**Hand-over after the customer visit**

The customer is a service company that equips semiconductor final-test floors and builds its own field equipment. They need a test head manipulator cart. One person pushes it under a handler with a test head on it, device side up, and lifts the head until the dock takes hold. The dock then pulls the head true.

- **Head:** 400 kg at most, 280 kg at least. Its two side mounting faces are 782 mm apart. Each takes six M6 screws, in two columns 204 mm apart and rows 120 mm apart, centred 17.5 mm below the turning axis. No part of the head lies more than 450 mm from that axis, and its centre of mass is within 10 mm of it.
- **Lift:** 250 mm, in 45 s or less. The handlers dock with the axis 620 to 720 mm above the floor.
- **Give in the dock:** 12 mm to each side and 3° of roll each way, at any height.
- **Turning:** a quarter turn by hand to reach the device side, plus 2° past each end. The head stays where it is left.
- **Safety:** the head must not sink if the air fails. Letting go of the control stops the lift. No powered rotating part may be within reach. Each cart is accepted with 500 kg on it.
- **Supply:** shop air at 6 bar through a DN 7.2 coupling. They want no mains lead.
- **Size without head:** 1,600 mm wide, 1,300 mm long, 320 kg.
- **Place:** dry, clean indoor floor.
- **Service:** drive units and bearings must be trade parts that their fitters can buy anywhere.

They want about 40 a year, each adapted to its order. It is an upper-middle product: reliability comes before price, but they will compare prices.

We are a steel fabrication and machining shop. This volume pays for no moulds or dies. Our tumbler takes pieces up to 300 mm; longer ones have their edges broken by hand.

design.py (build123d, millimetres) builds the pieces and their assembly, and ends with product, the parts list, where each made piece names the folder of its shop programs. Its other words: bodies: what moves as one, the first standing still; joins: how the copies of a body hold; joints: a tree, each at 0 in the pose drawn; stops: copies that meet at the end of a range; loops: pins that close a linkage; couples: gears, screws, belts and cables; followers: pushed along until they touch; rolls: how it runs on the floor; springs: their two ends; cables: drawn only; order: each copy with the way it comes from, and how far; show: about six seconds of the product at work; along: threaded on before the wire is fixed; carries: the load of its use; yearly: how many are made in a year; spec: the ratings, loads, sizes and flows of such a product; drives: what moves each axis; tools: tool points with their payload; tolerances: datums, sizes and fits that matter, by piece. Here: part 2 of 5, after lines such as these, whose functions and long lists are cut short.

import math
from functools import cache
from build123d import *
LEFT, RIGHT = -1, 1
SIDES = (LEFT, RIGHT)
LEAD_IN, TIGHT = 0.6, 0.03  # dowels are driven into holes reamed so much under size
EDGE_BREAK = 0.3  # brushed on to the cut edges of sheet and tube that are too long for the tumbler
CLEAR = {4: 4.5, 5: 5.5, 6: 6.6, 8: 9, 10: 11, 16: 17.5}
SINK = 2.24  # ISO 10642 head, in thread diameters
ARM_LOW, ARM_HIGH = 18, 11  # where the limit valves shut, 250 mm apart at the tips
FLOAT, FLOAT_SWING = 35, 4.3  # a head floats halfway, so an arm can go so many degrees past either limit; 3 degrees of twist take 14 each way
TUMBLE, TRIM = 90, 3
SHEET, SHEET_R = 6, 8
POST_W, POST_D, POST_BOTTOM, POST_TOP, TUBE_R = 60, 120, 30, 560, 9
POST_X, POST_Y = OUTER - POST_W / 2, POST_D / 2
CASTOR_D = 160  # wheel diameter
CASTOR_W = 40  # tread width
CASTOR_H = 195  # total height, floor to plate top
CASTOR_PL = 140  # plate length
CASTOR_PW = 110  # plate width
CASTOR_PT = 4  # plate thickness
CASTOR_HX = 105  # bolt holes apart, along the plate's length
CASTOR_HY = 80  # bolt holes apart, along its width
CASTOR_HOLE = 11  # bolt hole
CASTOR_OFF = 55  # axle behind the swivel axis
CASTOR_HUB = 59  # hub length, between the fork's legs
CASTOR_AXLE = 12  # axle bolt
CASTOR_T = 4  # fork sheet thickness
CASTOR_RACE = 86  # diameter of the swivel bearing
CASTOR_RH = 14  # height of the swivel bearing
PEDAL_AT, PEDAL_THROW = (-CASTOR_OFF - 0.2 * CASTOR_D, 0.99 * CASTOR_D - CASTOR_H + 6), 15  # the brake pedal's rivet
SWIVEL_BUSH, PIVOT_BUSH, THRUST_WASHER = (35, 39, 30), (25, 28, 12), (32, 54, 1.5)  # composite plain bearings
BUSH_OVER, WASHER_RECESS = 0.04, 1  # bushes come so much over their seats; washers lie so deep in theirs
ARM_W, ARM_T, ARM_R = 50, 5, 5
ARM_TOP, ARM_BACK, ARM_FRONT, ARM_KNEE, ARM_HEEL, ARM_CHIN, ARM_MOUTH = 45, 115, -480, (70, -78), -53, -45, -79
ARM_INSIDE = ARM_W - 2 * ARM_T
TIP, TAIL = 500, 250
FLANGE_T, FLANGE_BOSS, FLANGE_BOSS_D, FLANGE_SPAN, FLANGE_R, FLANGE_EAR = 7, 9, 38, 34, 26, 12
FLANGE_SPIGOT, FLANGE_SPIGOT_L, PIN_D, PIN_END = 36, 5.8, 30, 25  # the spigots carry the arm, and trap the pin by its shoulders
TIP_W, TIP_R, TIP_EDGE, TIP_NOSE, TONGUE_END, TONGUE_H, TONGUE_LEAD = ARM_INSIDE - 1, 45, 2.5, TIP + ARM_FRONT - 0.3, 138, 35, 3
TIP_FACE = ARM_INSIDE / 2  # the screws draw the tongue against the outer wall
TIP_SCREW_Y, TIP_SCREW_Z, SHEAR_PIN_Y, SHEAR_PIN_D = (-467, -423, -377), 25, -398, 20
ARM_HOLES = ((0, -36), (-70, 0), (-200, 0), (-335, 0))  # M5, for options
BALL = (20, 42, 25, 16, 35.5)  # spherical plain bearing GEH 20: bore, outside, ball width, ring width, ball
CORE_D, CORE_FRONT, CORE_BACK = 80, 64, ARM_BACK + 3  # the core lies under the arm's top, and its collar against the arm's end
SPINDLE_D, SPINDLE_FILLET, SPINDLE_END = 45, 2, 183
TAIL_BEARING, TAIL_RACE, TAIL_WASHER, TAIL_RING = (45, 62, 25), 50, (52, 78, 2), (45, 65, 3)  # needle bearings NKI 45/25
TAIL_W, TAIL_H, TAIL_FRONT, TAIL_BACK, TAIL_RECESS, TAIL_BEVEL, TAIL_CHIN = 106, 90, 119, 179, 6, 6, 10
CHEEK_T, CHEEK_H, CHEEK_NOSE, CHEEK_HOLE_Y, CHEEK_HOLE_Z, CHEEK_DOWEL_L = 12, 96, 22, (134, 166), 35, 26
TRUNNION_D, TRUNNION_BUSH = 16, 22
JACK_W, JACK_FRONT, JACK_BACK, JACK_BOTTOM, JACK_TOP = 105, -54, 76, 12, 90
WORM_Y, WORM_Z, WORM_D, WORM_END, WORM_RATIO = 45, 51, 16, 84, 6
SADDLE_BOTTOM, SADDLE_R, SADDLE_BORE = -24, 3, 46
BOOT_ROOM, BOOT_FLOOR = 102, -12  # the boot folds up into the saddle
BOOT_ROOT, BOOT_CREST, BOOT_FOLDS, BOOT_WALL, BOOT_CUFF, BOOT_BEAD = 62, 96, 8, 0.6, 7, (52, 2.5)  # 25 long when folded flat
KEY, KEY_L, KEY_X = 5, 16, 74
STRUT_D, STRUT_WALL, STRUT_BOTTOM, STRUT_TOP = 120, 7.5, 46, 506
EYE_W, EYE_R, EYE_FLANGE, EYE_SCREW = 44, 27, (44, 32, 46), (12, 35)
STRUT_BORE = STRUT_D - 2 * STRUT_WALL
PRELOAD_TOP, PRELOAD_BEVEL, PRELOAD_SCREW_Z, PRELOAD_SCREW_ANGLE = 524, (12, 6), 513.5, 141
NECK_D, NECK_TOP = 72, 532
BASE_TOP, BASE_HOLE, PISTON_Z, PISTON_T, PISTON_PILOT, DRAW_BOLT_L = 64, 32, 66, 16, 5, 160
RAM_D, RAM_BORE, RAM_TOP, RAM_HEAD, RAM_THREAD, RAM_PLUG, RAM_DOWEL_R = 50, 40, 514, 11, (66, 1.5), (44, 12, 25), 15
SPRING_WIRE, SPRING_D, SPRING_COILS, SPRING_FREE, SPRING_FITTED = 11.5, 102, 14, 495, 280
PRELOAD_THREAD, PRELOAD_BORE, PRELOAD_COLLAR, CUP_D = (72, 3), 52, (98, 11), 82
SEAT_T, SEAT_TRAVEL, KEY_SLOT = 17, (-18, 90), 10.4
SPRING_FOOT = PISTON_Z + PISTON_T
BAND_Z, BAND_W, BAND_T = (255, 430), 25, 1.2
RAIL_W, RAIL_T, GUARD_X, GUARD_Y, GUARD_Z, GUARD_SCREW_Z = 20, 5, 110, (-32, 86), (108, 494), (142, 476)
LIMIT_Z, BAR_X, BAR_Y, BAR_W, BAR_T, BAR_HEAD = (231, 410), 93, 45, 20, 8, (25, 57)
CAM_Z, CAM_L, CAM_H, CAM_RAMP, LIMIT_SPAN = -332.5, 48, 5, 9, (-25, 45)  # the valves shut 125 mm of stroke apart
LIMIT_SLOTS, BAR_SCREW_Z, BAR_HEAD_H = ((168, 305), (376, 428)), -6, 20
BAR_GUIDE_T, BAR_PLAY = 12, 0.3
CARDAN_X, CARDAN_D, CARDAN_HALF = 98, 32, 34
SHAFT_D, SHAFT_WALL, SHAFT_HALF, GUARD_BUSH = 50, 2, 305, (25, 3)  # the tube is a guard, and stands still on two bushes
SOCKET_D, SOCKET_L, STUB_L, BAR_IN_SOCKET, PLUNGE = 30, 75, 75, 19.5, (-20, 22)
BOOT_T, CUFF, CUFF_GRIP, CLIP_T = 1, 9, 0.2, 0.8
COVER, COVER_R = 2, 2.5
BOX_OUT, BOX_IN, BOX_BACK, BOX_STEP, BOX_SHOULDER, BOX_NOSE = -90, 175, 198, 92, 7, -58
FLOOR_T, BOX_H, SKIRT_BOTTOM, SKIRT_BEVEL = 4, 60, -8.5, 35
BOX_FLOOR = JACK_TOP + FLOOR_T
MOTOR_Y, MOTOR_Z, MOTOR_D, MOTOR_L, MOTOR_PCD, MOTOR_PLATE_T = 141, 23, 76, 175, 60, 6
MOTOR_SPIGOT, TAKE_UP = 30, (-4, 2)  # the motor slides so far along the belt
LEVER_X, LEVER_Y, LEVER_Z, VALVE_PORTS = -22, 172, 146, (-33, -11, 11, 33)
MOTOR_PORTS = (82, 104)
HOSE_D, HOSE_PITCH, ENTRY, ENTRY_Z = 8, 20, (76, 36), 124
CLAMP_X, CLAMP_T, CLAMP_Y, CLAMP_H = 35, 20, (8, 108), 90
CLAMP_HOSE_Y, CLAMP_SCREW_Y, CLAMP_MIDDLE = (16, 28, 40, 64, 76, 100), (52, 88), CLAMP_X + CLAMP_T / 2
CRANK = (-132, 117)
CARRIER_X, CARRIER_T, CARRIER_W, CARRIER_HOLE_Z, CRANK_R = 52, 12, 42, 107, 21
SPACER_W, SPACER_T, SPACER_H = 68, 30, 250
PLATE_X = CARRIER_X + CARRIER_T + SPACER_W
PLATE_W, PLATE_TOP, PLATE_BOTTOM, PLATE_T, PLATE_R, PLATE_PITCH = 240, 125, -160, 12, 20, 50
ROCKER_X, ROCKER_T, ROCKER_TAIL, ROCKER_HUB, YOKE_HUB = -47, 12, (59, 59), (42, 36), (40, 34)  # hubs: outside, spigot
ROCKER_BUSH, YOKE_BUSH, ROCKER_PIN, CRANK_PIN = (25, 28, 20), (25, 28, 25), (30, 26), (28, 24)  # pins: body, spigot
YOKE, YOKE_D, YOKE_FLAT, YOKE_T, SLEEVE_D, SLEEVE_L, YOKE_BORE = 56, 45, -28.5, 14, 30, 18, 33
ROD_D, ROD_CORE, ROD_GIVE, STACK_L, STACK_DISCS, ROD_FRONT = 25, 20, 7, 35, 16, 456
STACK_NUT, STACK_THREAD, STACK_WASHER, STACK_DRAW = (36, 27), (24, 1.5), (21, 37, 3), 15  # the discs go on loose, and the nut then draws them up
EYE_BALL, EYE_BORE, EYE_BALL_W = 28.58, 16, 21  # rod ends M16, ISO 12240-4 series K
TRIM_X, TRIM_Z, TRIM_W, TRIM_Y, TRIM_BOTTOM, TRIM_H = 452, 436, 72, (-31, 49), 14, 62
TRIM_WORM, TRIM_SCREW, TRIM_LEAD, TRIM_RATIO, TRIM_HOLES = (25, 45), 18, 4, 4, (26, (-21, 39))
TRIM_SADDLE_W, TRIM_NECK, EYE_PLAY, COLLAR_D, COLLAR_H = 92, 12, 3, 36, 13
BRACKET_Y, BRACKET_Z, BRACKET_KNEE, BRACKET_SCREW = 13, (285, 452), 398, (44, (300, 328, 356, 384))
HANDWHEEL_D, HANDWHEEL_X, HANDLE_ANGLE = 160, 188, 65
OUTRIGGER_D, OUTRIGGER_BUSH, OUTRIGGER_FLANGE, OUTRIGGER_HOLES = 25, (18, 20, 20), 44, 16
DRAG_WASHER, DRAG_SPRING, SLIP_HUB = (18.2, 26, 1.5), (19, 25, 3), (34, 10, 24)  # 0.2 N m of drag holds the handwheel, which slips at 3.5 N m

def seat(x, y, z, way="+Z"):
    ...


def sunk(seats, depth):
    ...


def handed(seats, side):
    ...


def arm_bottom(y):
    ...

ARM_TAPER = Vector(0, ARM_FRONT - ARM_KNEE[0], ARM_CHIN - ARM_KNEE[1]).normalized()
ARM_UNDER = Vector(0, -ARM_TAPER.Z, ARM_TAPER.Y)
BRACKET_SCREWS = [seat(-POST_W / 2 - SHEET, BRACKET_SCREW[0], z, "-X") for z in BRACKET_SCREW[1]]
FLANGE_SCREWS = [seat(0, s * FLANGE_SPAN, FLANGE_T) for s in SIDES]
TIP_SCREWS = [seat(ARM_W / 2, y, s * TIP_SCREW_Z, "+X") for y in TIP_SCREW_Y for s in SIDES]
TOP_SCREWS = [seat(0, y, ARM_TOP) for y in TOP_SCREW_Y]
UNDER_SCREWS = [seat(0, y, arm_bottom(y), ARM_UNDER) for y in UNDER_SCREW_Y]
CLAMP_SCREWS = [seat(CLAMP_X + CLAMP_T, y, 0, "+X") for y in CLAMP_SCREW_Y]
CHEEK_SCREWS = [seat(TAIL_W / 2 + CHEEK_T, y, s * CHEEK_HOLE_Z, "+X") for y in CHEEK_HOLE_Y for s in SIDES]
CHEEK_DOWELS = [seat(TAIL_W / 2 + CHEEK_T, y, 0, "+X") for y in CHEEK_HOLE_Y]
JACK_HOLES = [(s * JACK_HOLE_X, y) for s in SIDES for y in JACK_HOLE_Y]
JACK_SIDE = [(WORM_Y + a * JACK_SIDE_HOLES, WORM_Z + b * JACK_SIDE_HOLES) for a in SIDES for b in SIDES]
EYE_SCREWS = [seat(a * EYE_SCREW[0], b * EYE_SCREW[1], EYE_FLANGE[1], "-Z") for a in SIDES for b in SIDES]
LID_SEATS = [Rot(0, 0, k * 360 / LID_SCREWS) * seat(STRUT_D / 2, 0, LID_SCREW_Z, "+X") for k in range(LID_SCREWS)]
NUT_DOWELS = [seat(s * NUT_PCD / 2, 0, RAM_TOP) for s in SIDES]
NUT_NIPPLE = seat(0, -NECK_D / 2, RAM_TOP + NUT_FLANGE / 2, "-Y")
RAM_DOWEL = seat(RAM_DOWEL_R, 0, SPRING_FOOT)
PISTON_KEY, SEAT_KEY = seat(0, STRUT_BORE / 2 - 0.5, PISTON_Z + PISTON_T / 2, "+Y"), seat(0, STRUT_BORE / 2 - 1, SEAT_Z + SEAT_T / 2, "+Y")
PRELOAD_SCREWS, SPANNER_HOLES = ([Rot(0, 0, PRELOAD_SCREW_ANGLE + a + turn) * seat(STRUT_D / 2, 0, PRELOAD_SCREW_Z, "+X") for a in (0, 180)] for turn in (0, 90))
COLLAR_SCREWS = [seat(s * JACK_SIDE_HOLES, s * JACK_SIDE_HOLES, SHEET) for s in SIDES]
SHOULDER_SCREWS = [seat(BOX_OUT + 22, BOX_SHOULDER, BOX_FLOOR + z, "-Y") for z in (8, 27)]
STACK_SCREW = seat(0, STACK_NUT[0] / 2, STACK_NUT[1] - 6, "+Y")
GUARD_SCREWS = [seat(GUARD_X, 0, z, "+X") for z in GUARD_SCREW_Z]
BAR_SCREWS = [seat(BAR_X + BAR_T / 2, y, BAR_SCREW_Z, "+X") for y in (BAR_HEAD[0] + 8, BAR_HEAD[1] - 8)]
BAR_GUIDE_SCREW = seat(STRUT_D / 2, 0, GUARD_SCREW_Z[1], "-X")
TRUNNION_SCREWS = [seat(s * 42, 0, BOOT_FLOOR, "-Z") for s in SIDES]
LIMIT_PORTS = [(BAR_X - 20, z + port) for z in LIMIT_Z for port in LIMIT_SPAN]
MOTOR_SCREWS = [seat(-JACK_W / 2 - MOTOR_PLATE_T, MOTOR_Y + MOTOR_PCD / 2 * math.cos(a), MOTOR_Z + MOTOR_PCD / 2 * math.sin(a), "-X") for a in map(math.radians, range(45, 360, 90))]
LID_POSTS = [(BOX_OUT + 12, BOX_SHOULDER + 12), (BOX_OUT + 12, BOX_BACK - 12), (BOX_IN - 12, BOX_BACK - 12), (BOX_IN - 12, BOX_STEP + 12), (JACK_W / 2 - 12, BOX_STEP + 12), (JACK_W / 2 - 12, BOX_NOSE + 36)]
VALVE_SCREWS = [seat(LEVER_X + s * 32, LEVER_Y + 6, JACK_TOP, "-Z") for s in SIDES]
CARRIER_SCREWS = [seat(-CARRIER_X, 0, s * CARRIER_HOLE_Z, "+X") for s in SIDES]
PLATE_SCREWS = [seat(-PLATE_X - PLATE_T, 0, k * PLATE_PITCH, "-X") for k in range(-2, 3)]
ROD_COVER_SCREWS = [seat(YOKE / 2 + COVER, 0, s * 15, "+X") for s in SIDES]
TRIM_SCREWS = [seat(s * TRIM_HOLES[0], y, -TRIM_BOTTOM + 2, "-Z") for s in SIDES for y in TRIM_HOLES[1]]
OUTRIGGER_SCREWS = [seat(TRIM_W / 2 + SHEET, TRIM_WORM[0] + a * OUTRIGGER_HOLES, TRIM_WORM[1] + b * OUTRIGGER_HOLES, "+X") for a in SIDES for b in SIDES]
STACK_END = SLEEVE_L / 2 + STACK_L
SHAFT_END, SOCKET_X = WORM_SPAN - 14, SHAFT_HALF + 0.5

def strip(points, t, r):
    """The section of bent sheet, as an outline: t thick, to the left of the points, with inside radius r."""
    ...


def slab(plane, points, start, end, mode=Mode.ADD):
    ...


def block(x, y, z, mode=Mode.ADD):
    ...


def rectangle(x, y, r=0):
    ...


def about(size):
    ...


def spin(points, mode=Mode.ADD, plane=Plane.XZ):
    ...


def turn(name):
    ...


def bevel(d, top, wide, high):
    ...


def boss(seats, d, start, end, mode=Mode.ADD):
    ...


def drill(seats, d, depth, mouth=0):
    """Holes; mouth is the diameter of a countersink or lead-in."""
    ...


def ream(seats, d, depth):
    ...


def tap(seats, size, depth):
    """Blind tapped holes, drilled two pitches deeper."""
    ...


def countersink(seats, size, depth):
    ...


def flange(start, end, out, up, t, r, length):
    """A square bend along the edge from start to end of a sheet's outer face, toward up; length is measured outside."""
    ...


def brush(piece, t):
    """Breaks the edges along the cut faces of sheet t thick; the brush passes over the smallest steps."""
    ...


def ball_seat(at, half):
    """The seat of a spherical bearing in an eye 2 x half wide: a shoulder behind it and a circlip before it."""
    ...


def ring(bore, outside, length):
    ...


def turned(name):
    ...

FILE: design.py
def pivot_holes(x, way):
    """Both large holes are cut in line through the welded arm."""
    ream([seat(x, 0, 0, way)], FLANGE_SPIGOT, ARM_T)
    ream([seat(x, SHEAR_PIN_Y, 0, way)], SHEAR_PIN_D, ARM_T)
    drill([seat(x, s * FLANGE_SPAN, 0, way) for s in SIDES], 5, ARM_T)


def arm_shell(side, as_cut):
    """The arm's outer wall and top."""
    x, edge = side * ARM_W / 2, ARM_TOP - ARM_T - ARM_R
    with BuildPart() as shell:
        slab(Plane.YZ, [(ARM_BACK, edge), (ARM_BACK, ARM_HEEL), ARM_KNEE, (ARM_FRONT, ARM_CHIN), (ARM_FRONT, edge)], *sorted((x, x - side * ARM_T)))
        flange((x, ARM_BACK, edge), (x, ARM_FRONT, edge), (0, 0, 1), (-side, 0, 0), ARM_T, ARM_R, ARM_W - ARM_T)
        if not as_cut:
            brush(shell, ARM_T)
        pivot_holes(x, (side, 0, 0))
        drill(handed(TIP_SCREWS, side), CLEAR[8], ARM_T)
        drill([seat(x, y, z, (side, 0, 0)) for y, z in ARM_HOLES], 5, ARM_T)
        drill(TOP_SCREWS, 8, ARM_T)  # for cable supports; screws blank them
    return shell.part


def arm_wall(side, as_cut):
    """The arm's inner wall, and its bottom ahead of the swivel."""
    x, rise = -side * ARM_W / 2, (ARM_T + ARM_R) / -ARM_UNDER.Z
    start, end = (Vector(x, y, arm_bottom(y) + rise) for y in (ARM_MOUTH, ARM_FRONT))
    run_out, relief = ARM_MOUTH + 45, start.Z + 5  # a long bend relief
    with BuildPart() as wall:
        slab(Plane.YZ, [(ARM_BACK, ARM_TOP), (ARM_BACK, ARM_HEEL), ARM_KNEE, (run_out, arm_bottom(run_out)), (ARM_MOUTH + 12, relief, 16), (ARM_MOUTH, relief, 4.5), (ARM_MOUTH, start.Z), (ARM_FRONT, end.Z), (ARM_FRONT, ARM_TOP)], *sorted((x, x + side * ARM_T)))
        flange(start + ARM_TAPER * 0.5, end - ARM_TAPER * 0.5, ARM_UNDER, (side, 0, 0), ARM_T, ARM_R, ARM_W - ARM_T)
        if not as_cut:
            brush(wall, ARM_T)
        pivot_holes(x, (-side, 0, 0))
        drill(UNDER_SCREWS, 6, ARM_T)
        if side == LEFT:
            drill(sunk(CLAMP_SCREWS, CLAMP_X + CLAMP_T - ARM_W / 2), 5, ARM_T)
    return wall.part


def make_left_arm_shell(as_cut=False):
    return arm_shell(LEFT, as_cut)


def make_right_arm_shell(as_cut=False):
    return arm_shell(RIGHT, as_cut)


def make_left_arm_wall(as_cut=False):
    return arm_wall(LEFT, as_cut)


def make_right_arm_wall(as_cut=False):
    return arm_wall(RIGHT, as_cut)


def make_pivot_flange():
    with BuildPart() as piece:
        with BuildSketch():
            Circle(FLANGE_R)
            with Locations((0, FLANGE_SPAN), (0, -FLANGE_SPAN)):
                Circle(FLANGE_EAR)
            lean = (FLANGE_R - FLANGE_EAR) / FLANGE_SPAN
            across = math.sqrt(1 - lean * lean)
            quarter = [(FLANGE_R * across, FLANGE_R * lean), (FLANGE_EAR * across, FLANGE_SPAN + FLANGE_EAR * lean)]
            half = quarter + [(-x, y) for x, y in quarter[::-1]]
            Polygon(*half, *[(-x, -y) for x, y in half], align=None)
        extrude(amount=FLANGE_T)
        boss([Location()], FLANGE_BOSS_D, FLANGE_T, FLANGE_BOSS)
        boss([Location()], FLANGE_SPIGOT - 0.04, -FLANGE_SPIGOT_L, 0)
        ream([seat(0, 0, FLANGE_BOSS)], PIVOT_BUSH[1], FLANGE_BOSS + FLANGE_SPIGOT_L)
        countersink(FLANGE_SCREWS, 5, FLANGE_T)
    return piece.part


def make_left_pivot_pin():
    return turned("left pivot pin")


def make_right_pivot_pin():
    return turned("right pivot pin")


def make_tip_block():
    """About the tip ball; the tongue lies in the arm. Turned over, it suits the other side."""
    with BuildPart() as tip:
        with BuildSketch(Plane.YZ.offset(TIP_FACE)):
            Circle(TIP_R)
            Rectangle(TONGUE_END, 2 * TIP_R, align=(Align.MIN, Align.CENTER))
        extrude(amount=-TIP_W)
        chamfer([edge for face in tip.faces().filter_by(Axis.X) for edge in face.edges()], TIP_EDGE)
        for s in SIDES:
            step = [(TIP_NOSE, TIP_R), (TIP_NOSE, TONGUE_H), (TONGUE_END - TONGUE_LEAD, TONGUE_H), (TONGUE_END, TONGUE_H - TONGUE_LEAD), (TONGUE_END, TIP_R)]
            slab(Plane.YZ, [(y, s * z) for y, z in step], -TIP_W, TIP_W, Mode.SUBTRACT)
        ball_seat(seat(TIP_FACE, 0, 0, "+X"), TIP_FACE)
        tap([Pos(0, TIP, 0) * at for at in sunk(TIP_SCREWS, ARM_T)], 8, 18)
        ream([seat(TIP_FACE, TIP + SHEAR_PIN_Y, 0, "+X")], SHEAR_PIN_D, TIP_W)
    return tip.part


def make_shear_pin():
    with BuildPart() as pin:
        turn("shear pin")
        tap([seat(0, 0, 0.5 - ARM_W, "-Z")], 10, 20)
    return pin.part


def make_tail_spindle():  # welded into the arm's end
    with BuildPart() as spindle:
        turn("tail spindle")
        fillet(spindle.edges().filter_by(GeomType.CIRCLE).filter_by_position(Axis.Z, CORE_BACK - 0.1, CORE_BACK + 0.1).sort_by(SortBy.RADIUS)[0], SPINDLE_FILLET)
        for s in SIDES:
            block((s * (ARM_INSIDE / 2 - 0.1), s * CORE_D), about(2 * CORE_D), (CORE_FRONT, ARM_BACK), Mode.SUBTRACT)
        drill([seat(ARM_INSIDE / 2, 0, CLAMP_SCREW_Y[1], "+X")], 8, ARM_INSIDE)  # clears a screw of the hose clamp
    return spindle.part


def make_tail_block():
    low, high = about(TAIL_H)
    with BuildPart() as tail:
        slab(Plane.YZ, [(TAIL_FRONT, low), (TAIL_BACK - TAIL_CHIN, low), (TAIL_BACK, low + TAIL_CHIN), (TAIL_BACK, high - TAIL_BEVEL), (TAIL_BACK - TAIL_BEVEL, high), (TAIL_FRONT, high)], *about(TAIL_W))
        for face, depth in ((seat(0, TAIL_FRONT, 0, "-Y"), WASHER_RECESS), (seat(0, TAIL_BACK, 0, "+Y"), TAIL_RECESS)):
            drill([face], TAIL_WASHER[1] + 0.4, depth)
            ream(sunk([face], depth), TAIL_BEARING[1], TAIL_BACK - TAIL_FRONT)
        for s in SIDES:
            tap(handed(sunk(CHEEK_SCREWS, CHEEK_T), s), 8, 20)
            drill(handed(sunk(CHEEK_DOWELS, CHEEK_T), s), 10 - TIGHT, CHEEK_DOWEL_L - CHEEK_T + 2)
    return tail.part


def make_cheek():
    """Turned over, it suits the block's other side. Its dowel holes are reamed through into the block, and it is then marked to its place."""
    knee, x = Vector(TAIL_BACK - 2, CHEEK_H / 2), TAIL_W / 2
    reach = Vector(TAIL, 0) - knee
    touch = Vector(TAIL, 0) + Vector(0, CHEEK_NOSE).rotate(Axis.Z, math.degrees(math.atan2(reach.Y, reach.X) + math.asin(CHEEK_NOSE / reach.length)))
    half = [(TAIL_FRONT, CHEEK_H / 2, 6), (knee.X, knee.Y, 20), (touch.X, touch.Y)]
    with BuildPart() as cheek:
        slab(Plane.YZ, half + [(y, -z, *r) for y, z, *r in half[::-1]], x, x + CHEEK_T)
        boss([seat(x, TAIL, 0, "+X")], 2 * CHEEK_NOSE, 0, CHEEK_T)
        countersink(CHEEK_SCREWS, 8, CHEEK_T)
        drill(CHEEK_DOWELS, 10, CHEEK_T)
        ream([seat(x + CHEEK_T, TAIL, 0, "+X")], TRUNNION_BUSH, CHEEK_T)
    return cheek.part


def make_hose_clamp():  # the hoses slide in it
    with BuildPart() as clamp:
        block((CLAMP_X, CLAMP_X + CLAMP_T), CLAMP_Y, about(CLAMP_H))
        drill([seat(CLAMP_MIDDLE, y, CLAMP_H / 2) for y in CLAMP_HOSE_Y], HOSE_D + 1.5, CLAMP_H)
        countersink(CLAMP_SCREWS, 5, CLAMP_T)
    return clamp.part


# ---------------------------------------------------------------- struts
def make_foot_eye():  # on the right, its flanks pass the screw's torque to the lugs
    half, under, top = EYE_FLANGE
    with BuildPart() as eye:
        slab(Plane.YZ, [(EYE_R, 0), (EYE_R, under), (half, under), (half, top), (-half, top), (-half, under), (-EYE_R, under), (-EYE_R, 0)], *about(EYE_W))
        boss([seat(0, 0, 0, "+X")], 2 * EYE_R, *about(EYE_W))
        ball_seat(seat(EYE_W / 2, 0, 0, "+X"), EYE_W / 2)
        drill(EYE_SCREWS, CLEAR[8], top - under)
    return eye.part


def make_foot_spacer():
    return turned("foot spacer")


# Middle and centres of the slots in which two screw heads keep piston and spring seat from turning; the upper one's ends stop the seat
KEY_SLOTS = ((PISTON_KEY.position.Z + FLOAT / 2, FLOAT + 4), (SEAT_KEY.position.Z + sum(SEAT_TRAVEL) / 2, SEAT_TRAVEL[1] - SEAT_TRAVEL[0] + 10 - KEY_SLOT))


def make_strut_tube(as_cut=False):
    with BuildPart() as tube:
        boss([Location()], STRUT_D, STRUT_BOTTOM, STRUT_TOP)
        boss([Location()], STRUT_BORE, STRUT_BOTTOM, STRUT_TOP, Mode.SUBTRACT)
        if not as_cut:
            chamfer(tube.faces().filter_by(Axis.Z).edges(), EDGE_BREAK)
        drill(LID_SEATS, CLEAR[8], STRUT_WALL + 1)
        with BuildSketch(Plane.XZ):
            for middle, centres in KEY_SLOTS:
                with Locations((0, middle)):
                    SlotCenterToCenter(centres, KEY_SLOT, rotation=90)
        extrude(amount=-STRUT_D, mode=Mode.SUBTRACT)
    return tube.part


def make_strut_base():
    with BuildPart() as base:
        turn("strut base")
        drill(sunk(EYE_SCREWS, STRUT_BOTTOM - EYE_FLANGE[1]), 8, BASE_TOP - STRUT_BOTTOM)
    return base.part


def make_piston():  # its dowel and its key pass the jack screw's torque to the tube
    with BuildPart() as piston:
        turn("piston")
        drill([RAM_DOWEL], 6 - TIGHT, 12)
        tap([PISTON_KEY], 6, 9.5)
    return piston.part


def make_ram_plug():  # welded into the ram
    with BuildPart() as plug:
        turn("ram plug")
        drill([seat(0, 0, SPRING_FOOT, "-Z")], 16, RAM_PLUG[1] + RAM_PLUG[2])
        drill([RAM_DOWEL * Rot(180, 0, 0)], 6.2, 10)
    return plug.part


def make_ram():
    with BuildPart() as ram:
        turn("ram")
        drill(NUT_DOWELS, 5 - TIGHT, 7)
    return ram.part


def make_nut_cap():  # the load presses the nut's flange against its shoulder; the nipple shows as soon as a head is on
    with BuildPart() as cap:
        turn("nut cap")
        drill([NUT_NIPPLE], 6, 5)
        drill([seat(s * (NECK_D / 2 - 7), 0, NECK_TOP) for s in SIDES], 5, 3.5)  # for a face spanner
    return cap.part


def make_spring_seat():
    with BuildPart() as nut:
        turn("spring seat")
        tap([SEAT_KEY], 6, 9.5)
    return nut.part


def make_preload_screw():  # greased; its collar hangs under the lid
    with BuildPart() as screw:
        turn("preload screw")
        drill(sunk(PRELOAD_SCREWS, (STRUT_D - CUP_D) / 2), 5.3, 2)
    return screw.part


def make_strut_lid():
    with BuildPart() as lid:
        turn("strut lid")
        drill(sunk(LID_SEATS, STRUT_WALL), 8, (STRUT_BORE - CUP_D) / 2 + 1)
    return lid.part


def make_preload_cap():
    """Turned with a hook spanner, it sets the spring to the head's weight."""
    with BuildPart() as cap:
        turn("preload cap")
        bevel(STRUT_D, PRELOAD_TOP, *PRELOAD_BEVEL)
        drill(PRELOAD_SCREWS, 5, (STRUT_D - CUP_D) / 2 + 1)
        drill(SPANNER_HOLES, 6, 8)
    return cap.part


def make_float_spring():
    return ring(SPRING_D - 2 * SPRING_WIRE, SPRING_D, SPRING_FITTED)


JACK_BOLTS = [seat(x, y, BOOT_FLOOR, "-Z") for x, y in JACK_HOLES]


def make_jack_saddle():
    with BuildPart() as saddle:
        slab(Plane.XY, rectangle(about(JACK_W), (JACK_FRONT, JACK_BACK), SADDLE_R), SADDLE_BOTTOM, JACK_BOTTOM)
        boss([Location()], BOOT_ROOM, SADDLE_BOTTOM, BOOT_FLOOR, Mode.SUBTRACT)
        boss(JACK_BOLTS, 18, 0, BOOT_FLOOR - SADDLE_BOTTOM, Mode.SUBTRACT)
        ream([seat(0, 0, JACK_BOTTOM), seat(0, 0, BOOT_FLOOR, "-Z")], SADDLE_BORE, JACK_BOTTOM - BOOT_FLOOR)
        drill(JACK_BOLTS, CLEAR[10], JACK_BOTTOM - BOOT_FLOOR)
        ream([seat(s * JACK_W / 2, 0, 0, (s, 0, 0)) for s in SIDES], TRUNNION_D - TIGHT, 22.5)
        drill(TRUNNION_SCREWS, 4, -BOOT_FLOOR - TRUNNION_D / 2 + 1)
        tap(sunk(BAR_SCREWS, BAR_X + BAR_T / 2 - JACK_W / 2), 8, 13)
    return saddle.part


def make_stop_sleeve():  # also clamps the boot's bead
    return turned("stop sleeve")


def make_limit_rail():  # held by the two bands
    with BuildPart() as rail:
        slab(Plane.YZ, rectangle(about(RAIL_W), (GUARD_Z[0] + 10, GUARD_Z[1] - 8), 2), STRUT_D / 2, STRUT_D / 2 + RAIL_T)
        drill(sunk(GUARD_SCREWS[:1], GUARD_X - STRUT_D / 2 - RAIL_T), 5, RAIL_T)
        countersink([BAR_GUIDE_SCREW], 5, RAIL_T)
    return rail.part


def make_bar_guide():  # greased; keeps the left strut from turning with its screw, and so the rollers on their cam
    root, nose, gullet = STRUT_D / 2 + RAIL_T, GUARD_X - COVER, BAR_X - BAR_T / 2 - 3
    front, back = (BAR_Y + s * (BAR_W / 2 + BAR_PLAY) for s in SIDES)
    with BuildPart() as guide:
        plan = [(root, -RAIL_W / 2), (nose, -RAIL_W / 2, 2), (nose, front, 2), (gullet, front, 2), (gullet, back, 2), (nose, back, 2), (nose, back + 12, 4), (root, back + 12, 10)]
        slab(Plane.XY, plan, GUARD_SCREW_Z[1] - BAR_GUIDE_T / 2, GUARD_SCREW_Z[1] + BAR_GUIDE_T / 2)
        tap([BAR_GUIDE_SCREW * Pos(0, 0, -RAIL_T), GUARD_SCREWS[1] * Pos(0, 0, -COVER)], 5, 13)
    return guide.part


def make_limit_guard(as_cut=False):
    """Its short front flange leaves the valves' ports open, so that the hoses move with them."""
    (front, back), (low, high), inner, bend = GUARD_Y, GUARD_Z, 58, COVER + COVER_R
    with BuildPart() as guard:
        slab(Plane.XY, strip([(LIMIT_PORTS[0][0] + HOSE_D, front), (GUARD_X, front), (GUARD_X, back), (inner, back)], COVER, COVER_R), low, high - bend - 3)
        block((GUARD_X - COVER, GUARD_X), (front + bend + 1, back - bend - 1), (low, high - bend))
        flange((GUARD_X, front + bend + 1, high - bend), (GUARD_X, back - bend - 1, high - bend), (0, 0, 1), (-1, 0, 0), COVER, COVER_R, GUARD_X - STRUT_D / 2 - 8)
        block((0, BAR_X + BAR_T), (BAR_Y - 14, BAR_Y + 14), (high - COVER, high), Mode.SUBTRACT)  # way for the trip bar
        with BuildSketch(Plane.YZ.offset(GUARD_X)):  # the valves are set along these slots
            for start, end in LIMIT_SLOTS:
                with Locations((0, (start + end) / 2)):
                    SlotCenterToCenter(end - start, CLEAR[4], rotation=90)
        extrude(amount=-COVER, mode=Mode.SUBTRACT)
        if not as_cut:
            brush(guard, COVER)
        drill(GUARD_SCREWS, CLEAR[5], COVER)
    return guard.part


def make_trip_spacer():
    with BuildPart() as spacer:
        block((JACK_W / 2, BAR_X - BAR_T / 2), BAR_HEAD, (BAR_SCREW_Z - BAR_HEAD_H / 2, BAR_SCREW_Z + BAR_HEAD_H / 2))
        drill(BAR_SCREWS, CLEAR[8], BAR_X)
    return spacer.part


def make_trip_bar(as_cut=False):
    """Carries the cam of the limit valves, and is the left strut's torque arm."""
    front, back = BAR_Y - BAR_W / 2, BAR_Y + BAR_W / 2
    cam = [(front, CAM_Z + CAM_L / 2 + CAM_RAMP), (front - CAM_H, CAM_Z + CAM_L / 2), (front - CAM_H, CAM_Z - CAM_L / 2), (front, CAM_Z - CAM_L / 2 - CAM_RAMP)]
    low, high = BAR_SCREW_Z - BAR_HEAD_H / 2 - 3, BAR_SCREW_Z + BAR_HEAD_H / 2 + 3
    head = [(back, low - 10), (BAR_HEAD[1] + 4, low), (BAR_HEAD[1] + 4, high, 3), (BAR_HEAD[0] - 4, high, 3), (BAR_HEAD[0] - 4, low), (front, low - 20, 20)]
    with BuildPart() as bar:
        slab(Plane.YZ, [*head, *cam, (front, CAM_Z - CAM_L), (back, CAM_Z - CAM_L)], BAR_X - BAR_T / 2, BAR_X + BAR_T / 2)
        if not as_cut:
            brush(bar, BAR_T)
        drill(BAR_SCREWS, CLEAR[8], BAR_T)
    return bar.part


# ---------------------------------------------------------------- cardan shaft
CARDAN_PIN = 10  # from the end of a hub to its cross pin
SOCKET_PIN, STUB_START = SOCKET_L - 6, SHAFT_END - STUB_L
STUB_SLOT = (SOCKET_X + SOCKET_PIN - STUB_START + sum(PLUNGE) / 2, PLUNGE[1] - PLUNGE[0], 5.2)  # middle, between centres, width
ROD_SLOT = (0, 2 * ROD_GIVE - 0.2, 8.2)


def make_shaft_tube():
    return ring(SHAFT_D - 2 * SHAFT_WALL, SHAFT_D, 2 * (SHAFT_HALF - GUARD_BUSH[1]))


def make_guard_bush():
    return turned("guard bush")


def make_boot_collar():
    """Stands round the cardan's hub; the boot on it keeps the guard from turning."""
    with BuildPart() as collar:
        turn("boot collar")
        drill(COLLAR_SCREWS, CLEAR[6], SHEET)
        drill([seat(0, SHAFT_D / 2, CARDAN_X + YOKE_SET_SCREW.position.X - JACK_W / 2, "+Y")], 6, 8)  # way to the hub's set screw
    return collar.part


def make_shaft_bar():  # bright bar h9
    with BuildPart() as bar:
        turn("shaft bar")
        drill([seat(WORM_D / 2, 0, z, "+X") for z in (CARDAN_PIN - SHAFT_END, SOCKET_X + CARDAN_PIN)], 5, WORM_D)
    return bar.part


def make_shaft_socket():
    with BuildPart() as socket:
        turn("shaft socket")
        drill([seat(SOCKET_D / 2, 0, CARDAN_PIN, "+X")], 5, SOCKET_D)
        drill([seat(SOCKET_D / 2, 0, SOCKET_PIN, "+X")], 5 - TIGHT, SOCKET_D)
    return socket.part


def make_shaft_stub():  # the slot lets the shaft plunge when the arms swivel, and far enough to come off a worm
    with BuildPart() as stub:
        turn("shaft stub")
        drill([seat(WORM_D / 2, 0, STUB_L - CARDAN_PIN, "+X")], 5, WORM_D)
        with BuildSketch(Plane.YZ):
            with Locations((0, STUB_SLOT[0])):
                SlotCenterToCenter(*STUB_SLOT[1:], rotation=90)
        extrude(amount=WORM_D, both=True, mode=Mode.SUBTRACT)
    return stub.part


# ---------------------------------------------------------------- motor and valve box
def box_plan(inset, r):
    out, inner, back, step, shoulder, nose, half = BOX_OUT + inset, BOX_IN - inset, BOX_BACK - inset, BOX_STEP + inset, BOX_SHOULDER + inset, BOX_NOSE + inset, JACK_W / 2 - inset
    return [(x, y, r) for x, y in ((out, shoulder), (-half, shoulder), (-half, nose), (half, nose), (half, step), (inner, step), (inner, back), (out, back))]


def make_motor_plate():
    x, run = -JACK_W / 2, Vector(MOTOR_Y - WORM_Y, MOTOR_Z - WORM_Z).normalized()
    with BuildPart() as plate:
        slab(Plane.YZ, [(13, 23, 4), (48, SKIRT_BOTTOM, 10), (100, SKIRT_BOTTOM, 10), (112, MOTOR_Z - 39, 10), (BOX_BACK - 6, MOTOR_Z - 39, 14), (BOX_BACK - 6, JACK_TOP - 6, 6), (13, JACK_TOP - 6, 6)], x - MOTOR_PLATE_T, x)
        drill([seat(x, WORM_Y, WORM_Z, "+X")], 44.3, MOTOR_PLATE_T)
        with BuildSketch(Plane.YZ.offset(x)):  # slots, to tension the belt
            for y, z, width in [(MOTOR_Y, MOTOR_Z, MOTOR_SPIGOT + 0.3), *[(at.position.Y, at.position.Z, CLEAR[6]) for at in MOTOR_SCREWS]]:
                with Locations(Vector(y, z) + run * sum(TAKE_UP) / 2):
                    SlotCenterToCenter(TAKE_UP[1] - TAKE_UP[0], width, rotation=math.degrees(math.atan2(run.Y, run.X)))
        extrude(amount=-MOTOR_PLATE_T, mode=Mode.SUBTRACT)
        countersink([seat(x - MOTOR_PLATE_T, y, z, "-X") for y, z in JACK_SIDE], 6, MOTOR_PLATE_T)
    return plate.part


def make_belt_guard():  # closes the skirt under the belt
    with BuildPart() as guard:
        slab(Plane.YZ, strip([(14, 24), (50, SKIRT_BOTTOM + 0.5), (BOX_BACK - 7, SKIRT_BOTTOM + 0.5)], COVER, COVER_R), BOX_OUT + COVER + 1, -JACK_W / 2 - MOTOR_PLATE_T)
    return guard.part


def make_box_floor():
    with BuildPart() as floor:
        slab(Plane.XY, box_plan(1, 3.5), JACK_TOP, BOX_FLOOR)
        drill([seat(x, y, BOX_FLOOR) for x, y in JACK_HOLES], CLEAR[10], FLOOR_T)
        drill([seat(x, y, BOX_FLOOR) for x, y in LID_POSTS], 4, FLOOR_T)
        drill(VALVE_SCREWS, CLEAR[5], FLOOR_T)
        slab(Plane.XY, rectangle((MOTOR_PORTS[0] - 14, MOTOR_PORTS[1] + 14), (MOTOR_Y - 22, MOTOR_Y + 14), 8), JACK_TOP, BOX_FLOOR, Mode.SUBTRACT)
    return floor.part


def make_box_back():
    plan = [p[:2] for p in box_plan(0, 0)]
    with BuildPart() as wall:
        slab(Plane.XY, strip([*plan[5:], plan[0]], COVER, COVER_R), BOX_FLOOR, BOX_FLOOR + BOX_H)
    return wall.part


def make_box_front():
    plan = [p[:2] for p in box_plan(0, 0)]
    with BuildPart() as wall:
        slab(Plane.XY, strip([(BOX_OUT + COVER, BOX_SHOULDER), *plan[1:5], (BOX_IN - COVER, BOX_STEP)], COVER, COVER_R), BOX_FLOOR, BOX_FLOOR + BOX_H)
        slab(Plane.XZ, rectangle(about(ENTRY[0]), (ENTRY_Z - ENTRY[1] / 2, ENTRY_Z + ENTRY[1] / 2), 6), -BOX_NOSE - COVER, -BOX_NOSE, Mode.SUBTRACT)
        drill(SHOULDER_SCREWS, 4, COVER)
    return wall.part

def make_box_skirt():
    """Covers the belt and the motor; its front leaves 3 mm beside the jack, too little for a finger."""
    heel = BOX_SHOULDER + COVER + COVER_R
    with BuildPart() as skirt:
        slab(Plane.XY, strip([(BOX_IN - 96, BOX_STEP), (BOX_IN, BOX_STEP), (BOX_IN, BOX_BACK), (BOX_OUT, BOX_BACK), (BOX_OUT, BOX_SHOULDER), (-JACK_W / 2 - 3, BOX_SHOULDER)], COVER, COVER_R), SKIRT_BOTTOM, JACK_TOP)
        slab(Plane.YZ, [(0, SKIRT_BOTTOM), (heel + SKIRT_BEVEL, SKIRT_BOTTOM), (heel, SKIRT_BOTTOM + SKIRT_BEVEL), (0, SKIRT_BOTTOM + SKIRT_BEVEL)], BOX_OUT, 0, Mode.SUBTRACT)
        drill([seat(BOX_OUT, WORM_Y + 2, WORM_Z, "-X")], 46, COVER)  # to look at the belt
    return skirt.part


def make_box_lid():
    top = BOX_FLOOR + BOX_H + COVER
    with BuildPart() as lid:
        slab(Plane.XY, box_plan(0, COVER + COVER_R), top - COVER, top)
        drill([seat(x, y, top) for x, y in LID_POSTS], CLEAR[4], COVER)
        drill([seat(LEVER_X, LEVER_Y, top)], 26, COVER)
    return lid.part


# ---------------------------------------------------------------- carriers
def carrier_bar(cranked):
    x, half = -CARRIER_X, CARRIER_W / 2
    with BuildPart() as carrier:
        with BuildSketch(Plane.YZ.offset(x)):
            SlotCenterToCenter(2 * CARRIER_HOLE_Z, CARRIER_W, rotation=90)
            if cranked:
                Polygon((0, CARRIER_HOLE_Z + half), (CRANK[0], CRANK[1] + CRANK_R), (CRANK[0] - 0.28 * CRANK_R, CRANK[1] - 0.96 * CRANK_R), (-half, 62), (0, 62), align=None)
                with Locations(CRANK):
                    Circle(CRANK_R)
        extrude(amount=-CARRIER_T)
        drill([seat(x, 0, 0, "+X")], 24.2, CARRIER_T)
        countersink(CARRIER_SCREWS, 10, CARRIER_T)
        if cranked:
            drill([seat(x, *CRANK, "+X")], CRANK_PIN[1] + 0.2, CARRIER_T)
            drill([seat(x, CRANK[0] + 34, CRANK[1], "+X")], 6, CARRIER_T)
    return carrier.part


def make_carrier():
    return carrier_bar(False)


def make_crank_carrier():
    return carrier_bar(True)


def make_tip_pin():
    with BuildPart() as pin:
        turn("tip pin")
        tap([seat(0, 0, BALL[2] / 2 - 0.3)], 8, 17)
    return pin.part


def make_tip_cap():
    with BuildPart() as cap:
        turn("tip cap")
        countersink([seat(0, 0, 7)], 8, 7)
    return cap.part


def make_crank_pin():
    with BuildPart() as pin:
        turn("crank pin")
        tap([seat(0, 0, EYE_BALL_W / 2 - 0.3)], 8, 17)
    return pin.part


def make_plate_spacer():
    with BuildPart() as spacer:
        block((-PLATE_X, -CARRIER_X - CARRIER_T), about(SPACER_T), about(SPACER_H))
        tap(sunk(CARRIER_SCREWS, CARRIER_T), 10, 22)
        tap(sunk(PLATE_SCREWS, PLATE_T), 8, 21)
    return spacer.part


def make_head_plate():
    with BuildPart() as plate:
        slab(Plane.YZ, rectangle(about(PLATE_W), (PLATE_BOTTOM, PLATE_TOP), PLATE_R), -PLATE_X - PLATE_T, -PLATE_X)
        countersink(PLATE_SCREWS, 8, PLATE_T)
        drill([seat(-PLATE_X, s * (PLATE_W / 2 - 18), (PLATE_TOP + PLATE_BOTTOM) / 2 + k * 120, "+X") for s in SIDES for k in (-1, 0, 1)], 6, PLATE_T)  # M6, for the head
    return plate.part


# ---------------------------------------------------------------- tumble gear
def make_rocker():
    with BuildPart() as rocker:
        for end, r in ((CRANK, 25), (ROCKER_TAIL, 24)):
            with BuildSketch(Plane.YZ.offset(ROCKER_X)):
                reach = Vector(end)
                lean = math.degrees(math.acos((32 - r) / reach.length))
                sides = [reach.normalized().rotate(Axis.Z, s * lean) for s in SIDES]
                Polygon(*[(p.X, p.Y) for p in (sides[0] * 32, reach + sides[0] * r, reach + sides[1] * r, sides[1] * 32)], align=None)
                Circle(32)
                with Locations(end):
                    Circle(r)
            extrude(amount=ROCKER_T)
        waist = [(TAIL_FRONT - 64, -15, 0), (TAIL_FRONT - 6, TAIL_H / 2 + 2, 12), (TAIL, TAIL_H / 2 + 2, 0), (TAIL, -15, 0)]  # clears the tail block at full tumble, with the arm floating below its limit
        slab(Plane.YZ.rotated((TUMBLE + TRIM + ARM_LOW + FLOAT_SWING, 0, 0)), waist, ROCKER_X, ROCKER_X + ROCKER_T, Mode.SUBTRACT)
        for at, (_, spigot) in (((0, 0), ROCKER_HUB), (CRANK, YOKE_HUB), (ROCKER_TAIL, ROCKER_PIN)):
            drill([seat(ROCKER_X, *at, "-X")], spigot + 0.2, ROCKER_T)
    return rocker.part


def make_rocker_hub():  # its inner bush lies in line with the trim jack
    return turned("rocker hub")


def make_yoke_hub():
    return turned("yoke hub")


def make_rocker_pin():
    return turned("rocker tail pin")


YOKE_COVER_SCREWS = [seat(0, at.position.Z, YOKE / 2) for at in ROD_COVER_SCREWS]


def make_yoke():
    """Its journal lies along z and the rod passes along x."""
    with BuildPart() as yoke:
        turn("yoke")
        for s in SIDES:
            block((s * YOKE_T / 2, s * YOKE), about(2 * YOKE), (YOKE_FLAT, YOKE), Mode.SUBTRACT)
        drill([seat(YOKE_T / 2, 0, 0, "+X")], YOKE_BORE, YOKE_T)
        drill([seat(0, YOKE_D / 2, 0, "+Y")], 8.1, YOKE_D)
        tap(YOKE_COVER_SCREWS, 4, 8)
    return yoke.part


def make_sleeve():
    with BuildPart() as sleeve:
        turn("sleeve")
        drill([seat(0, SLEEVE_D / 2, 0, "+Y")], 8 - TIGHT, SLEEVE_D)
    return sleeve.part


def make_rod():
    with BuildPart() as rod:
        turn("rod")
        tap([seat(0, 0, ROD_FRONT)], 16, 30)
        tap([seat(0, 0, -STACK_END, "-Z")], 8, 17)
        with BuildSketch(Plane.XZ):  # the slot's ends stop the springs
            SlotCenterToCenter(*ROD_SLOT[1:], rotation=90)
        extrude(amount=ROD_D, both=True, mode=Mode.SUBTRACT)
    return rod.part


def make_stack_nut():
    with BuildPart() as nut:
        turn("stack nut")
        drill([STACK_SCREW], 5, (STACK_NUT[0] - STACK_THREAD[0]) / 2 + 1)
        drill([seat(s * STACK_NUT[0] / 2, 0, STACK_NUT[1] / 2, (s, 0, 0)) for s in SIDES], 5, 3)  # for a hook spanner
    return nut.part


def make_rod_cover():
    side, top = YOKE / 2 + COVER, YOKE / 2 + 2
    with BuildPart() as cover:
        slab(Plane.XZ, strip([(side, -22), (side, top), (-42, top)], COVER, COVER_R), -46, 94)
        drill(ROD_COVER_SCREWS, CLEAR[4], COVER)
    return cover.part


def make_trim_bracket():
    inner, outer, back = -POST_W / 2 - TRIM_SADDLE_W - 2 * SHEET - 1, -POST_W / 2, ROCKER_TAIL[0] + 18
    (low, high), heel = BRACKET_Z, SHEET + SHEET_R
    with BuildPart() as bracket:
        slab(Plane.XY, strip([(inner, back), (inner, BRACKET_Y), (outer, BRACKET_Y), (outer, back)], SHEET, SHEET_R), low, high)
        slab(Plane.XZ, [(inner, low), (outer - heel - 12, low), (inner + heel, BRACKET_KNEE), (inner, BRACKET_KNEE)], -back, 0, Mode.SUBTRACT)
        drill(BRACKET_SCREWS, CLEAR[6], SHEET)
        drill([seat(outer, ROCKER_TAIL[0], TRIM_Z, "+X")], 10.1, outer - inner)
    return bracket.part


TRIM_MIDDLE = POST_X - POST_W / 2 - SHEET - 0.5 - TRIM_SADDLE_W / 2 - TRIM_X


def make_trim_saddle():
    with BuildPart() as saddle:
        block((TRIM_MIDDLE - TRIM_SADDLE_W / 2, TRIM_MIDDLE + TRIM_SADDLE_W / 2), TRIM_Y, (-TRIM_BOTTOM + 2, TRIM_BOTTOM))
        drill([seat(0, 0, TRIM_BOTTOM)], 22, 2 * TRIM_BOTTOM)
        drill(TRIM_SCREWS, CLEAR[8], 2 * TRIM_BOTTOM)
        ream([seat(TRIM_MIDDLE + s * TRIM_SADDLE_W / 2, 0, 0, (s, 0, 0)) for s in SIDES], 10 - TIGHT, 20)
    return saddle.part


HANDWHEEL_PINS = (TRIM_W / 2 + 14, HANDWHEEL_X + SLIP_HUB[1] / 2)


def make_handwheel_shaft():
    with BuildPart() as shaft:
        turn("handwheel shaft")
        ream([seat(0, 0, TRIM_W / 2 + 3, "-Z")], 11, 24)
        drill([seat(0, 10, z, "+Y") for z in HANDWHEEL_PINS], 4, 20)
    return shaft.part


def make_outrigger():  # bears a hand's weight on the wheel, which the worm's stub would not
    return turned("outrigger")


def make_outrigger_flange():
    with BuildPart() as plate:
        slab(Plane.YZ, rectangle(*[(middle - OUTRIGGER_FLANGE / 2, middle + OUTRIGGER_FLANGE / 2) for middle in TRIM_WORM], 5), TRIM_W / 2, TRIM_W / 2 + SHEET)
        drill([seat(TRIM_W / 2 + SHEET, *TRIM_WORM, "+X")], OUTRIGGER_D + 0.2, SHEET)
        drill(OUTRIGGER_SCREWS, CLEAR[5], SHEET)
    return plate.part


# ---------------------------------------------------------------- standard parts
SOCKET_HEAD = {4: (7, 3), 5: (8.5, 4), 6: (10, 5), 8: (13, 6), 10: (16, 8), 12: (18, 10), 20: (30, 17)}  # head, key
BUTTON_HEAD = {4: (7.6, 2.2, 2.5), 5: (9.5, 2.75, 3), 6: (10.5, 3.3, 4), 8: (14, 4.4, 5), 10: (17.5, 5.5, 6)}  # head, height, key
HEX_HEAD = {16: (24, 10)}  # across flats, height
NUT = {8: (13, 6.8), 16: (24, 8), 20: (30, 18)}


def hexagon(flats, start, end, mode=Mode.ADD, plane=Plane.XY):
    slab(plane, [(flats / math.sqrt(3) * math.cos(a), flats / math.sqrt(3) * math.sin(a)) for a in map(math.radians, range(0, 360, 60))], start, end, mode)


def shank(d, length):
    return [(0, -length), (d / 2 - 0.5, -length), (d / 2, 0.5 - length)]


@cache
def make_cap_screw(d, length):
    head, key = SOCKET_HEAD[d]
    with BuildPart() as screw:
        spin([*shank(d, length), (d / 2, 0), (head / 2, 0), (head / 2, 0.9 * d), (head / 2 - 0.1 * d, d), (0, d)])
        hexagon(key, 0.45 * d, d, Mode.SUBTRACT)
    return screw.part


@cache
def make_button_screw(d, length):
    head, high, key = BUTTON_HEAD[d]
    with BuildPart() as screw:
        spin([*shank(d, length), (d / 2, 0), (head / 2, 0), (head / 2, 0.15 * high), (0.42 * head, 0.62 * high), (0.24 * head, high), (0, high)])
        hexagon(key, 0.35 * high, high, Mode.SUBTRACT)
    return screw.part


@cache
def make_sunk_screw(d, length):
    with BuildPart() as screw:
        spin([*shank(d, length), (d / 2, (1 - SINK) * d / 2), (SINK * d / 2, 0), (0, 0)])
        hexagon(BUTTON_HEAD[d][2], -0.45 * d, 0, Mode.SUBTRACT)
    return screw.part


@cache
def make_bolt(d, length):
    with BuildPart() as bolt:
        spin([*shank(d, length), (d / 2, 0), (0, 0)])
        hexagon(HEX_HEAD[d][0], 0, HEX_HEAD[d][1])
    return bolt.part


@cache
def make_nut(d, locking=False):
    flats, high = NUT[d]
    with BuildPart() as nut:
        hexagon(flats, 0, high)
        if locking:
            spin([(0, high), (0.47 * flats, high), (0.47 * flats, high + 0.2 * d), (0.4 * flats, high + 0.3 * d), (0, high + 0.3 * d)])
        Hole(d / 2, 2 * d)
    return nut.part


@cache
def make_set_screw(d, length):
    with BuildPart() as screw:
        spin([*shank(d, length), (d / 2, 0), (0, 0)])
        hexagon(d / 2, -d / 2, 0, Mode.SUBTRACT)
    return screw.part


@cache
def make_dowel(d, length):
    with BuildPart() as dowel:
        spin([(0, 0), (0.4 * d, 0), (d / 2, 0.1 * d), (d / 2, length - 0.1 * d), (0.4 * d, length), (0, length)])
    return dowel.part


@cache
def make_spring_pin(d, length):
    with BuildPart() as pin:
        spin(rectangle((0.3 * d, d / 2), (0, length)))
        block(about(0.1 * d), (0, d), (0, length), Mode.SUBTRACT)
    return pin.part


def make_collar(bore, outside):
    with BuildPart() as collar:
        spin(rectangle((bore / 2, outside / 2), (0, COLLAR_H)))
        block(about(1.5), (0, outside), (0, COLLAR_H), Mode.SUBTRACT)
        boss([seat(0, (bore + outside) / 4, COLLAR_H / 2, "+X")], 5, -11, 11)  # its screw
    return collar.part


def make_bush(bore, outside, length):
    return ring(bore, outside + BUSH_OVER, length)


def make_circlip(bore, outside, thick):
    with BuildPart() as clip:
        spin(rectangle((bore / 2, outside / 2), (0, thick)))
        block(about(bore / 8), (0, outside), (0, thick), Mode.SUBTRACT)
    return clip.part


def make_ball(d, bore, width):
    with BuildPart() as ball:
        Sphere(d / 2)
        Box(d, d, width, mode=Mode.INTERSECT)
        Hole(bore / 2, d)
    return ball.part


def make_ball_ring():
    with BuildPart() as race:
        Cylinder(BALL[1] / 2, BALL[3])
        Sphere(BALL[4] / 2 + 0.03, mode=Mode.SUBTRACT)
    return race.part


def make_rod_end(male):
    """The ball's bore lies along z, the shank along -y."""
    along = [seat(0, 0, 0, "-Y")]
    with BuildPart() as eye:
        Cylinder(21 if male else 19, 15)
        fillet(eye.edges().filter_by(GeomType.CIRCLE), 2)
        if male:
            boss(along, 16, 16, 66)
        else:
            boss(along, 22, 17, 56)
            hexagon(22, 56, 64, plane=Plane.XZ)
            boss(along, 16, 36, 64, Mode.SUBTRACT)
        Sphere(EYE_BALL / 2 + 0.03, mode=Mode.SUBTRACT)
    return eye.part


def make_standoff(flats, d, length):
    with BuildPart() as standoff:
        hexagon(flats, 0, length)
        boss([Location()], d, -d, 0)
        drill([seat(0, 0, length)], d, 12)
    return standoff.part


def make_key():
    with BuildPart() as key:
        block(about(KEY_L), about(KEY), (WORM_D / 2 - 3, WORM_D / 2 + 2))
    return key.part


def make_plug(d, high, wall):
    with BuildPart() as plug:
        spin([(0, high), (d / 2 + 3.5, high, min(high - 0.5, 3)), (d / 2 + 3.5, 0), (d / 2, 0), (d / 2, -wall), (d / 2 + 0.5, -wall), (d / 2 - 0.4, -1.7 * wall), (d / 2 - 1.2, -1.7 * wall), (d / 2 - 1.2, high - 1.5), (0, high - 1.5)])
    return plug.part


def make_fitting():
    with BuildPart() as fitting:
        boss([Location()], 9.73, -6, 0)
        hexagon(14, 0, 5)
        boss([Location()], 13.8, 5, 21)
        drill([seat(0, 0, 21)], HOSE_D, 18.5)
        Hole(3, 22)
    return fitting.part


def make_silencer():
    with BuildPart() as silencer:
        boss([Location()], 13.16, -8, 0)
        hexagon(16, 0, 5)
        spin([(0, 5), (7, 5), (5, 24, 2), (0, 24)])
        drill([seat(0, 0, -8, "-Z")], 7.5, 28)
    return silencer.part


def make_boot(d, length, crest, folds):
    """The folds of a bellows along z."""
    pitch = (length - 2 * CUFF - 4) / folds
    path = [(d / 2, CUFF - 1), (d / 2, CUFF + 2)]
    for k in range(folds):
        path += [(crest / 2 + 3, CUFF + 2 + (k + 0.5) * pitch), (d / 2, CUFF + 2 + (k + 1) * pitch)]
    path += [(d / 2, length - CUFF + 1)]
    with BuildPart() as boot:
        spin(strip(path[::-1], BOOT_T, 2))
    return boot.part


def make_strut_boot(length):
    pitch = (length - 4) / BOOT_FOLDS
    path = [(NECK_D / 2, -1), (NECK_D / 2, 2)]
    for k in range(BOOT_FOLDS):
        path += [(BOOT_CREST / 2 + 1, 2 + (k + 0.5) * pitch), (BOOT_ROOT / 2 - 1, 2 + (k + 1) * pitch)]
    with BuildPart() as boot:
        spin(strip([*path, (BOOT_ROOT / 2 - 1, length)][::-1], BOOT_WALL, 0.8))
        spin(rectangle(((NECK_D - CUFF_GRIP) / 2, NECK_D / 2 + BOOT_T), (-BOOT_CUFF, 0)))
    return boot.part


def make_boot_clip(d):
    with BuildPart() as clip:
        spin(rectangle((d / 2, d / 2 + CLIP_T), (0, 7)))
        block((d / 2 + CLIP_T / 2, d / 2 + 6), about(14), (0, 7))
    return clip.part


def make_band():
    """A hinge-bolt clamp, drawn down on the tube and the rail."""
    def hull(grow):
        corner = Vector(STRUT_D / 2 + RAIL_T + grow, RAIL_W / 2 + grow / 3)
        r = STRUT_D / 2 + grow
        touch = corner.normalized().rotate(Axis.Z, math.degrees(math.acos(r / corner.length))) * r
        return [(touch.X, touch.Y), (touch.X, -touch.Y), (corner.X, -corner.Y), (corner.X, corner.Y)]

    lugs = [Rot(0, 0, -90 + s * 14) * seat(STRUT_D / 2 + 6.8, 0, 0) for s in SIDES]
    with BuildPart() as band:
        for grow, mode in ((BAND_T, Mode.ADD), (0, Mode.SUBTRACT)):
            boss([Location()], STRUT_D + 2 * grow, *about(BAND_W), mode)
            slab(Plane.XY, hull(grow), *about(BAND_W), mode)
        boss(lugs, 13, *about(BAND_W))
        boss([seat(0, -STRUT_D / 2 - 6, 0, "+X")], 7, -38, 25)
        hexagon(10, 24, 30, plane=Plane(seat(0, -STRUT_D / 2 - 6, 0, "+X")))
    return band.part


# ---------------------------------------------------------------- bought units
PEDAL_RIVET = seat(PEDAL_AT[0], 0, PEDAL_AT[1], "-Y")


def make_castor_plate():
    with BuildPart() as plate:
        with Locations((0, 0, -CASTOR_PT / 2)):
            Box(CASTOR_PL, CASTOR_PW, CASTOR_PT)
        fillet(plate.edges().filter_by(Axis.Z), 2.5 * CASTOR_PT)
        with GridLocations(CASTOR_HX, CASTOR_HY, 2, 2):
            Hole(CASTOR_HOLE / 2)
        with Locations((0, 0, -CASTOR_PT)):  # upper ball race
            Cone(0.36 * CASTOR_RACE, 0.46 * CASTOR_RACE, 0.45 * CASTOR_RH, rotation=(180, 0, 0), align=(Align.CENTER, Align.CENTER, Align.MIN))
        floor = CASTOR_PT + CASTOR_RH + CASTOR_T
        with Locations((0, 0, -floor / 2 - 0.2)):  # king pin, riveted under the fork
            Cylinder(CASTOR_AXLE / 2 + 1, floor + 0.4 - CASTOR_PT)
        with Locations((0, 0, -floor - 0.2)):
            Cone(0.8 * CASTOR_AXLE + 1, 0.6 * CASTOR_AXLE, 0.3 * CASTOR_AXLE, rotation=(180, 0, 0), align=(Align.CENTER, Align.CENTER, Align.MIN))
        Cylinder(0.8 * CASTOR_AXLE, CASTOR_PT, mode=Mode.SUBTRACT)  # the pin's head lies sunk in the plate
    return plate.part


def make_castor_fork():
    top, axle = -CASTOR_PT - CASTOR_RH, CASTOR_D / 2 - CASTOR_H
    with BuildPart() as fork:
        with BuildSketch(Plane.YZ):  # bent sheet: a crown and two legs
            with Locations((0, top - CASTOR_H)):
                RectangleRounded(CASTOR_HUB + 2 * CASTOR_T, 2 * CASTOR_H, 2.5 * CASTOR_T)
                RectangleRounded(CASTOR_HUB, 2 * CASTOR_H - 2 * CASTOR_T, 1.5 * CASTOR_T, mode=Mode.SUBTRACT)
        extrude(amount=2 * CASTOR_D, both=True)
        with BuildSketch(Plane.XZ):  # outline from the side
            with Locations((-CASTOR_OFF, axle)):
                Circle(1.3 * CASTOR_AXLE)
            with Locations((0, top - CASTOR_RH / 2)):
                Rectangle(CASTOR_RACE, CASTOR_RH)
            with Locations(PEDAL_AT):
                Circle(5)
            make_hull()
        extrude(amount=CASTOR_D, both=True, mode=Mode.INTERSECT)
        with Locations((-CASTOR_RACE / 2 - CASTOR_D, 0, top)):  # the crown is open above the pedal
            Box(2 * CASTOR_D, CASTOR_HUB, 6 * CASTOR_T, mode=Mode.SUBTRACT)
        with Locations((0, 0, top)):  # lower ball race
            Cone(CASTOR_RACE / 2, 0.46 * CASTOR_RACE, 0.5 * CASTOR_RH, align=(Align.CENTER, Align.CENTER, Align.MIN))
        with Locations((0, 0, top)):
            Cylinder(CASTOR_AXLE / 2 + 1.1, 3 * CASTOR_RH, mode=Mode.SUBTRACT)
        with Locations(Location((-CASTOR_OFF, 0, axle), (90, 0, 0))):
            Cylinder(CASTOR_AXLE / 2, CASTOR_HUB + 2 * CASTOR_T + 1.6 * CASTOR_AXLE)
        for side in (-1, 1):  # bolt head and nut
            with BuildSketch(Plane((-CASTOR_OFF, side * (CASTOR_HUB / 2 + CASTOR_T), axle), (1, 0, 0), (0, side, 0))):
                RegularPolygon(0.8 * CASTOR_AXLE, 6, major_radius=False)
            extrude(amount=0.65 * CASTOR_AXLE)
        boss([PEDAL_RIVET], 5, *about(CASTOR_HUB + 2 * CASTOR_T + 2))
    return fork.part


def make_castor_pedal():  # locks wheel and swivel
    x, z = PEDAL_AT
    knee, tip = (x - 0.18 * CASTOR_D, z - 2), (-CASTOR_OFF - CASTOR_D / 2 - 22.7, z - 0.1 * CASTOR_D)
    with BuildPart() as pedal:
        for ends in (((PEDAL_AT, 4), (knee, 1.3)), ((knee, 1.3), (tip, 1.3))):
            with BuildSketch(Plane.XZ):
                for at, r in ends:
                    with Locations(at):
                        Circle(r)
                make_hull()
            extrude(amount=CASTOR_HUB / 2 - 0.4, both=True)
        boss([PEDAL_RIVET], 5.2, *about(CASTOR_HUB), Mode.SUBTRACT)
    return pedal.part


def make_castor_wheel():
    with BuildPart() as wheel:
        with Locations(Location((-CASTOR_OFF, 0, CASTOR_D / 2 - CASTOR_H), (90, 0, 0))):
            Cylinder(CASTOR_D / 2, CASTOR_W)
        fillet(wheel.edges().filter_by(GeomType.CIRCLE), 0.16 * CASTOR_W)
        for side in (-1, 1):
            with Locations(Location((-CASTOR_OFF, side * CASTOR_W / 2, CASTOR_D / 2 - CASTOR_H), (90, 0, 0))):
                Cylinder(0.38 * CASTOR_D, 0.06 * CASTOR_W, mode=Mode.SUBTRACT)  # the rim lies in from the tread
                Cylinder(0.33 * CASTOR_D, 0.6 * CASTOR_W, mode=Mode.SUBTRACT)
        with Locations(Location((-CASTOR_OFF, 0, CASTOR_D / 2 - CASTOR_H), (90, 0, 0))):
            Cylinder(0.9 * CASTOR_AXLE + 2, CASTOR_HUB - 0.4)
            Cylinder(CASTOR_AXLE / 2 + 0.1, 2 * CASTOR_HUB, mode=Mode.SUBTRACT)
    return wheel.part


WORM_SEAT = seat(0, WORM_Y, WORM_Z, "+X")
NIPPLE_SEAT = seat(0, JACK_FRONT + 3, WORM_Z, "-Y")
THRUST_Z, WORM_BEARING_X = (WORM_Z - 24, WORM_Z + 12), 36
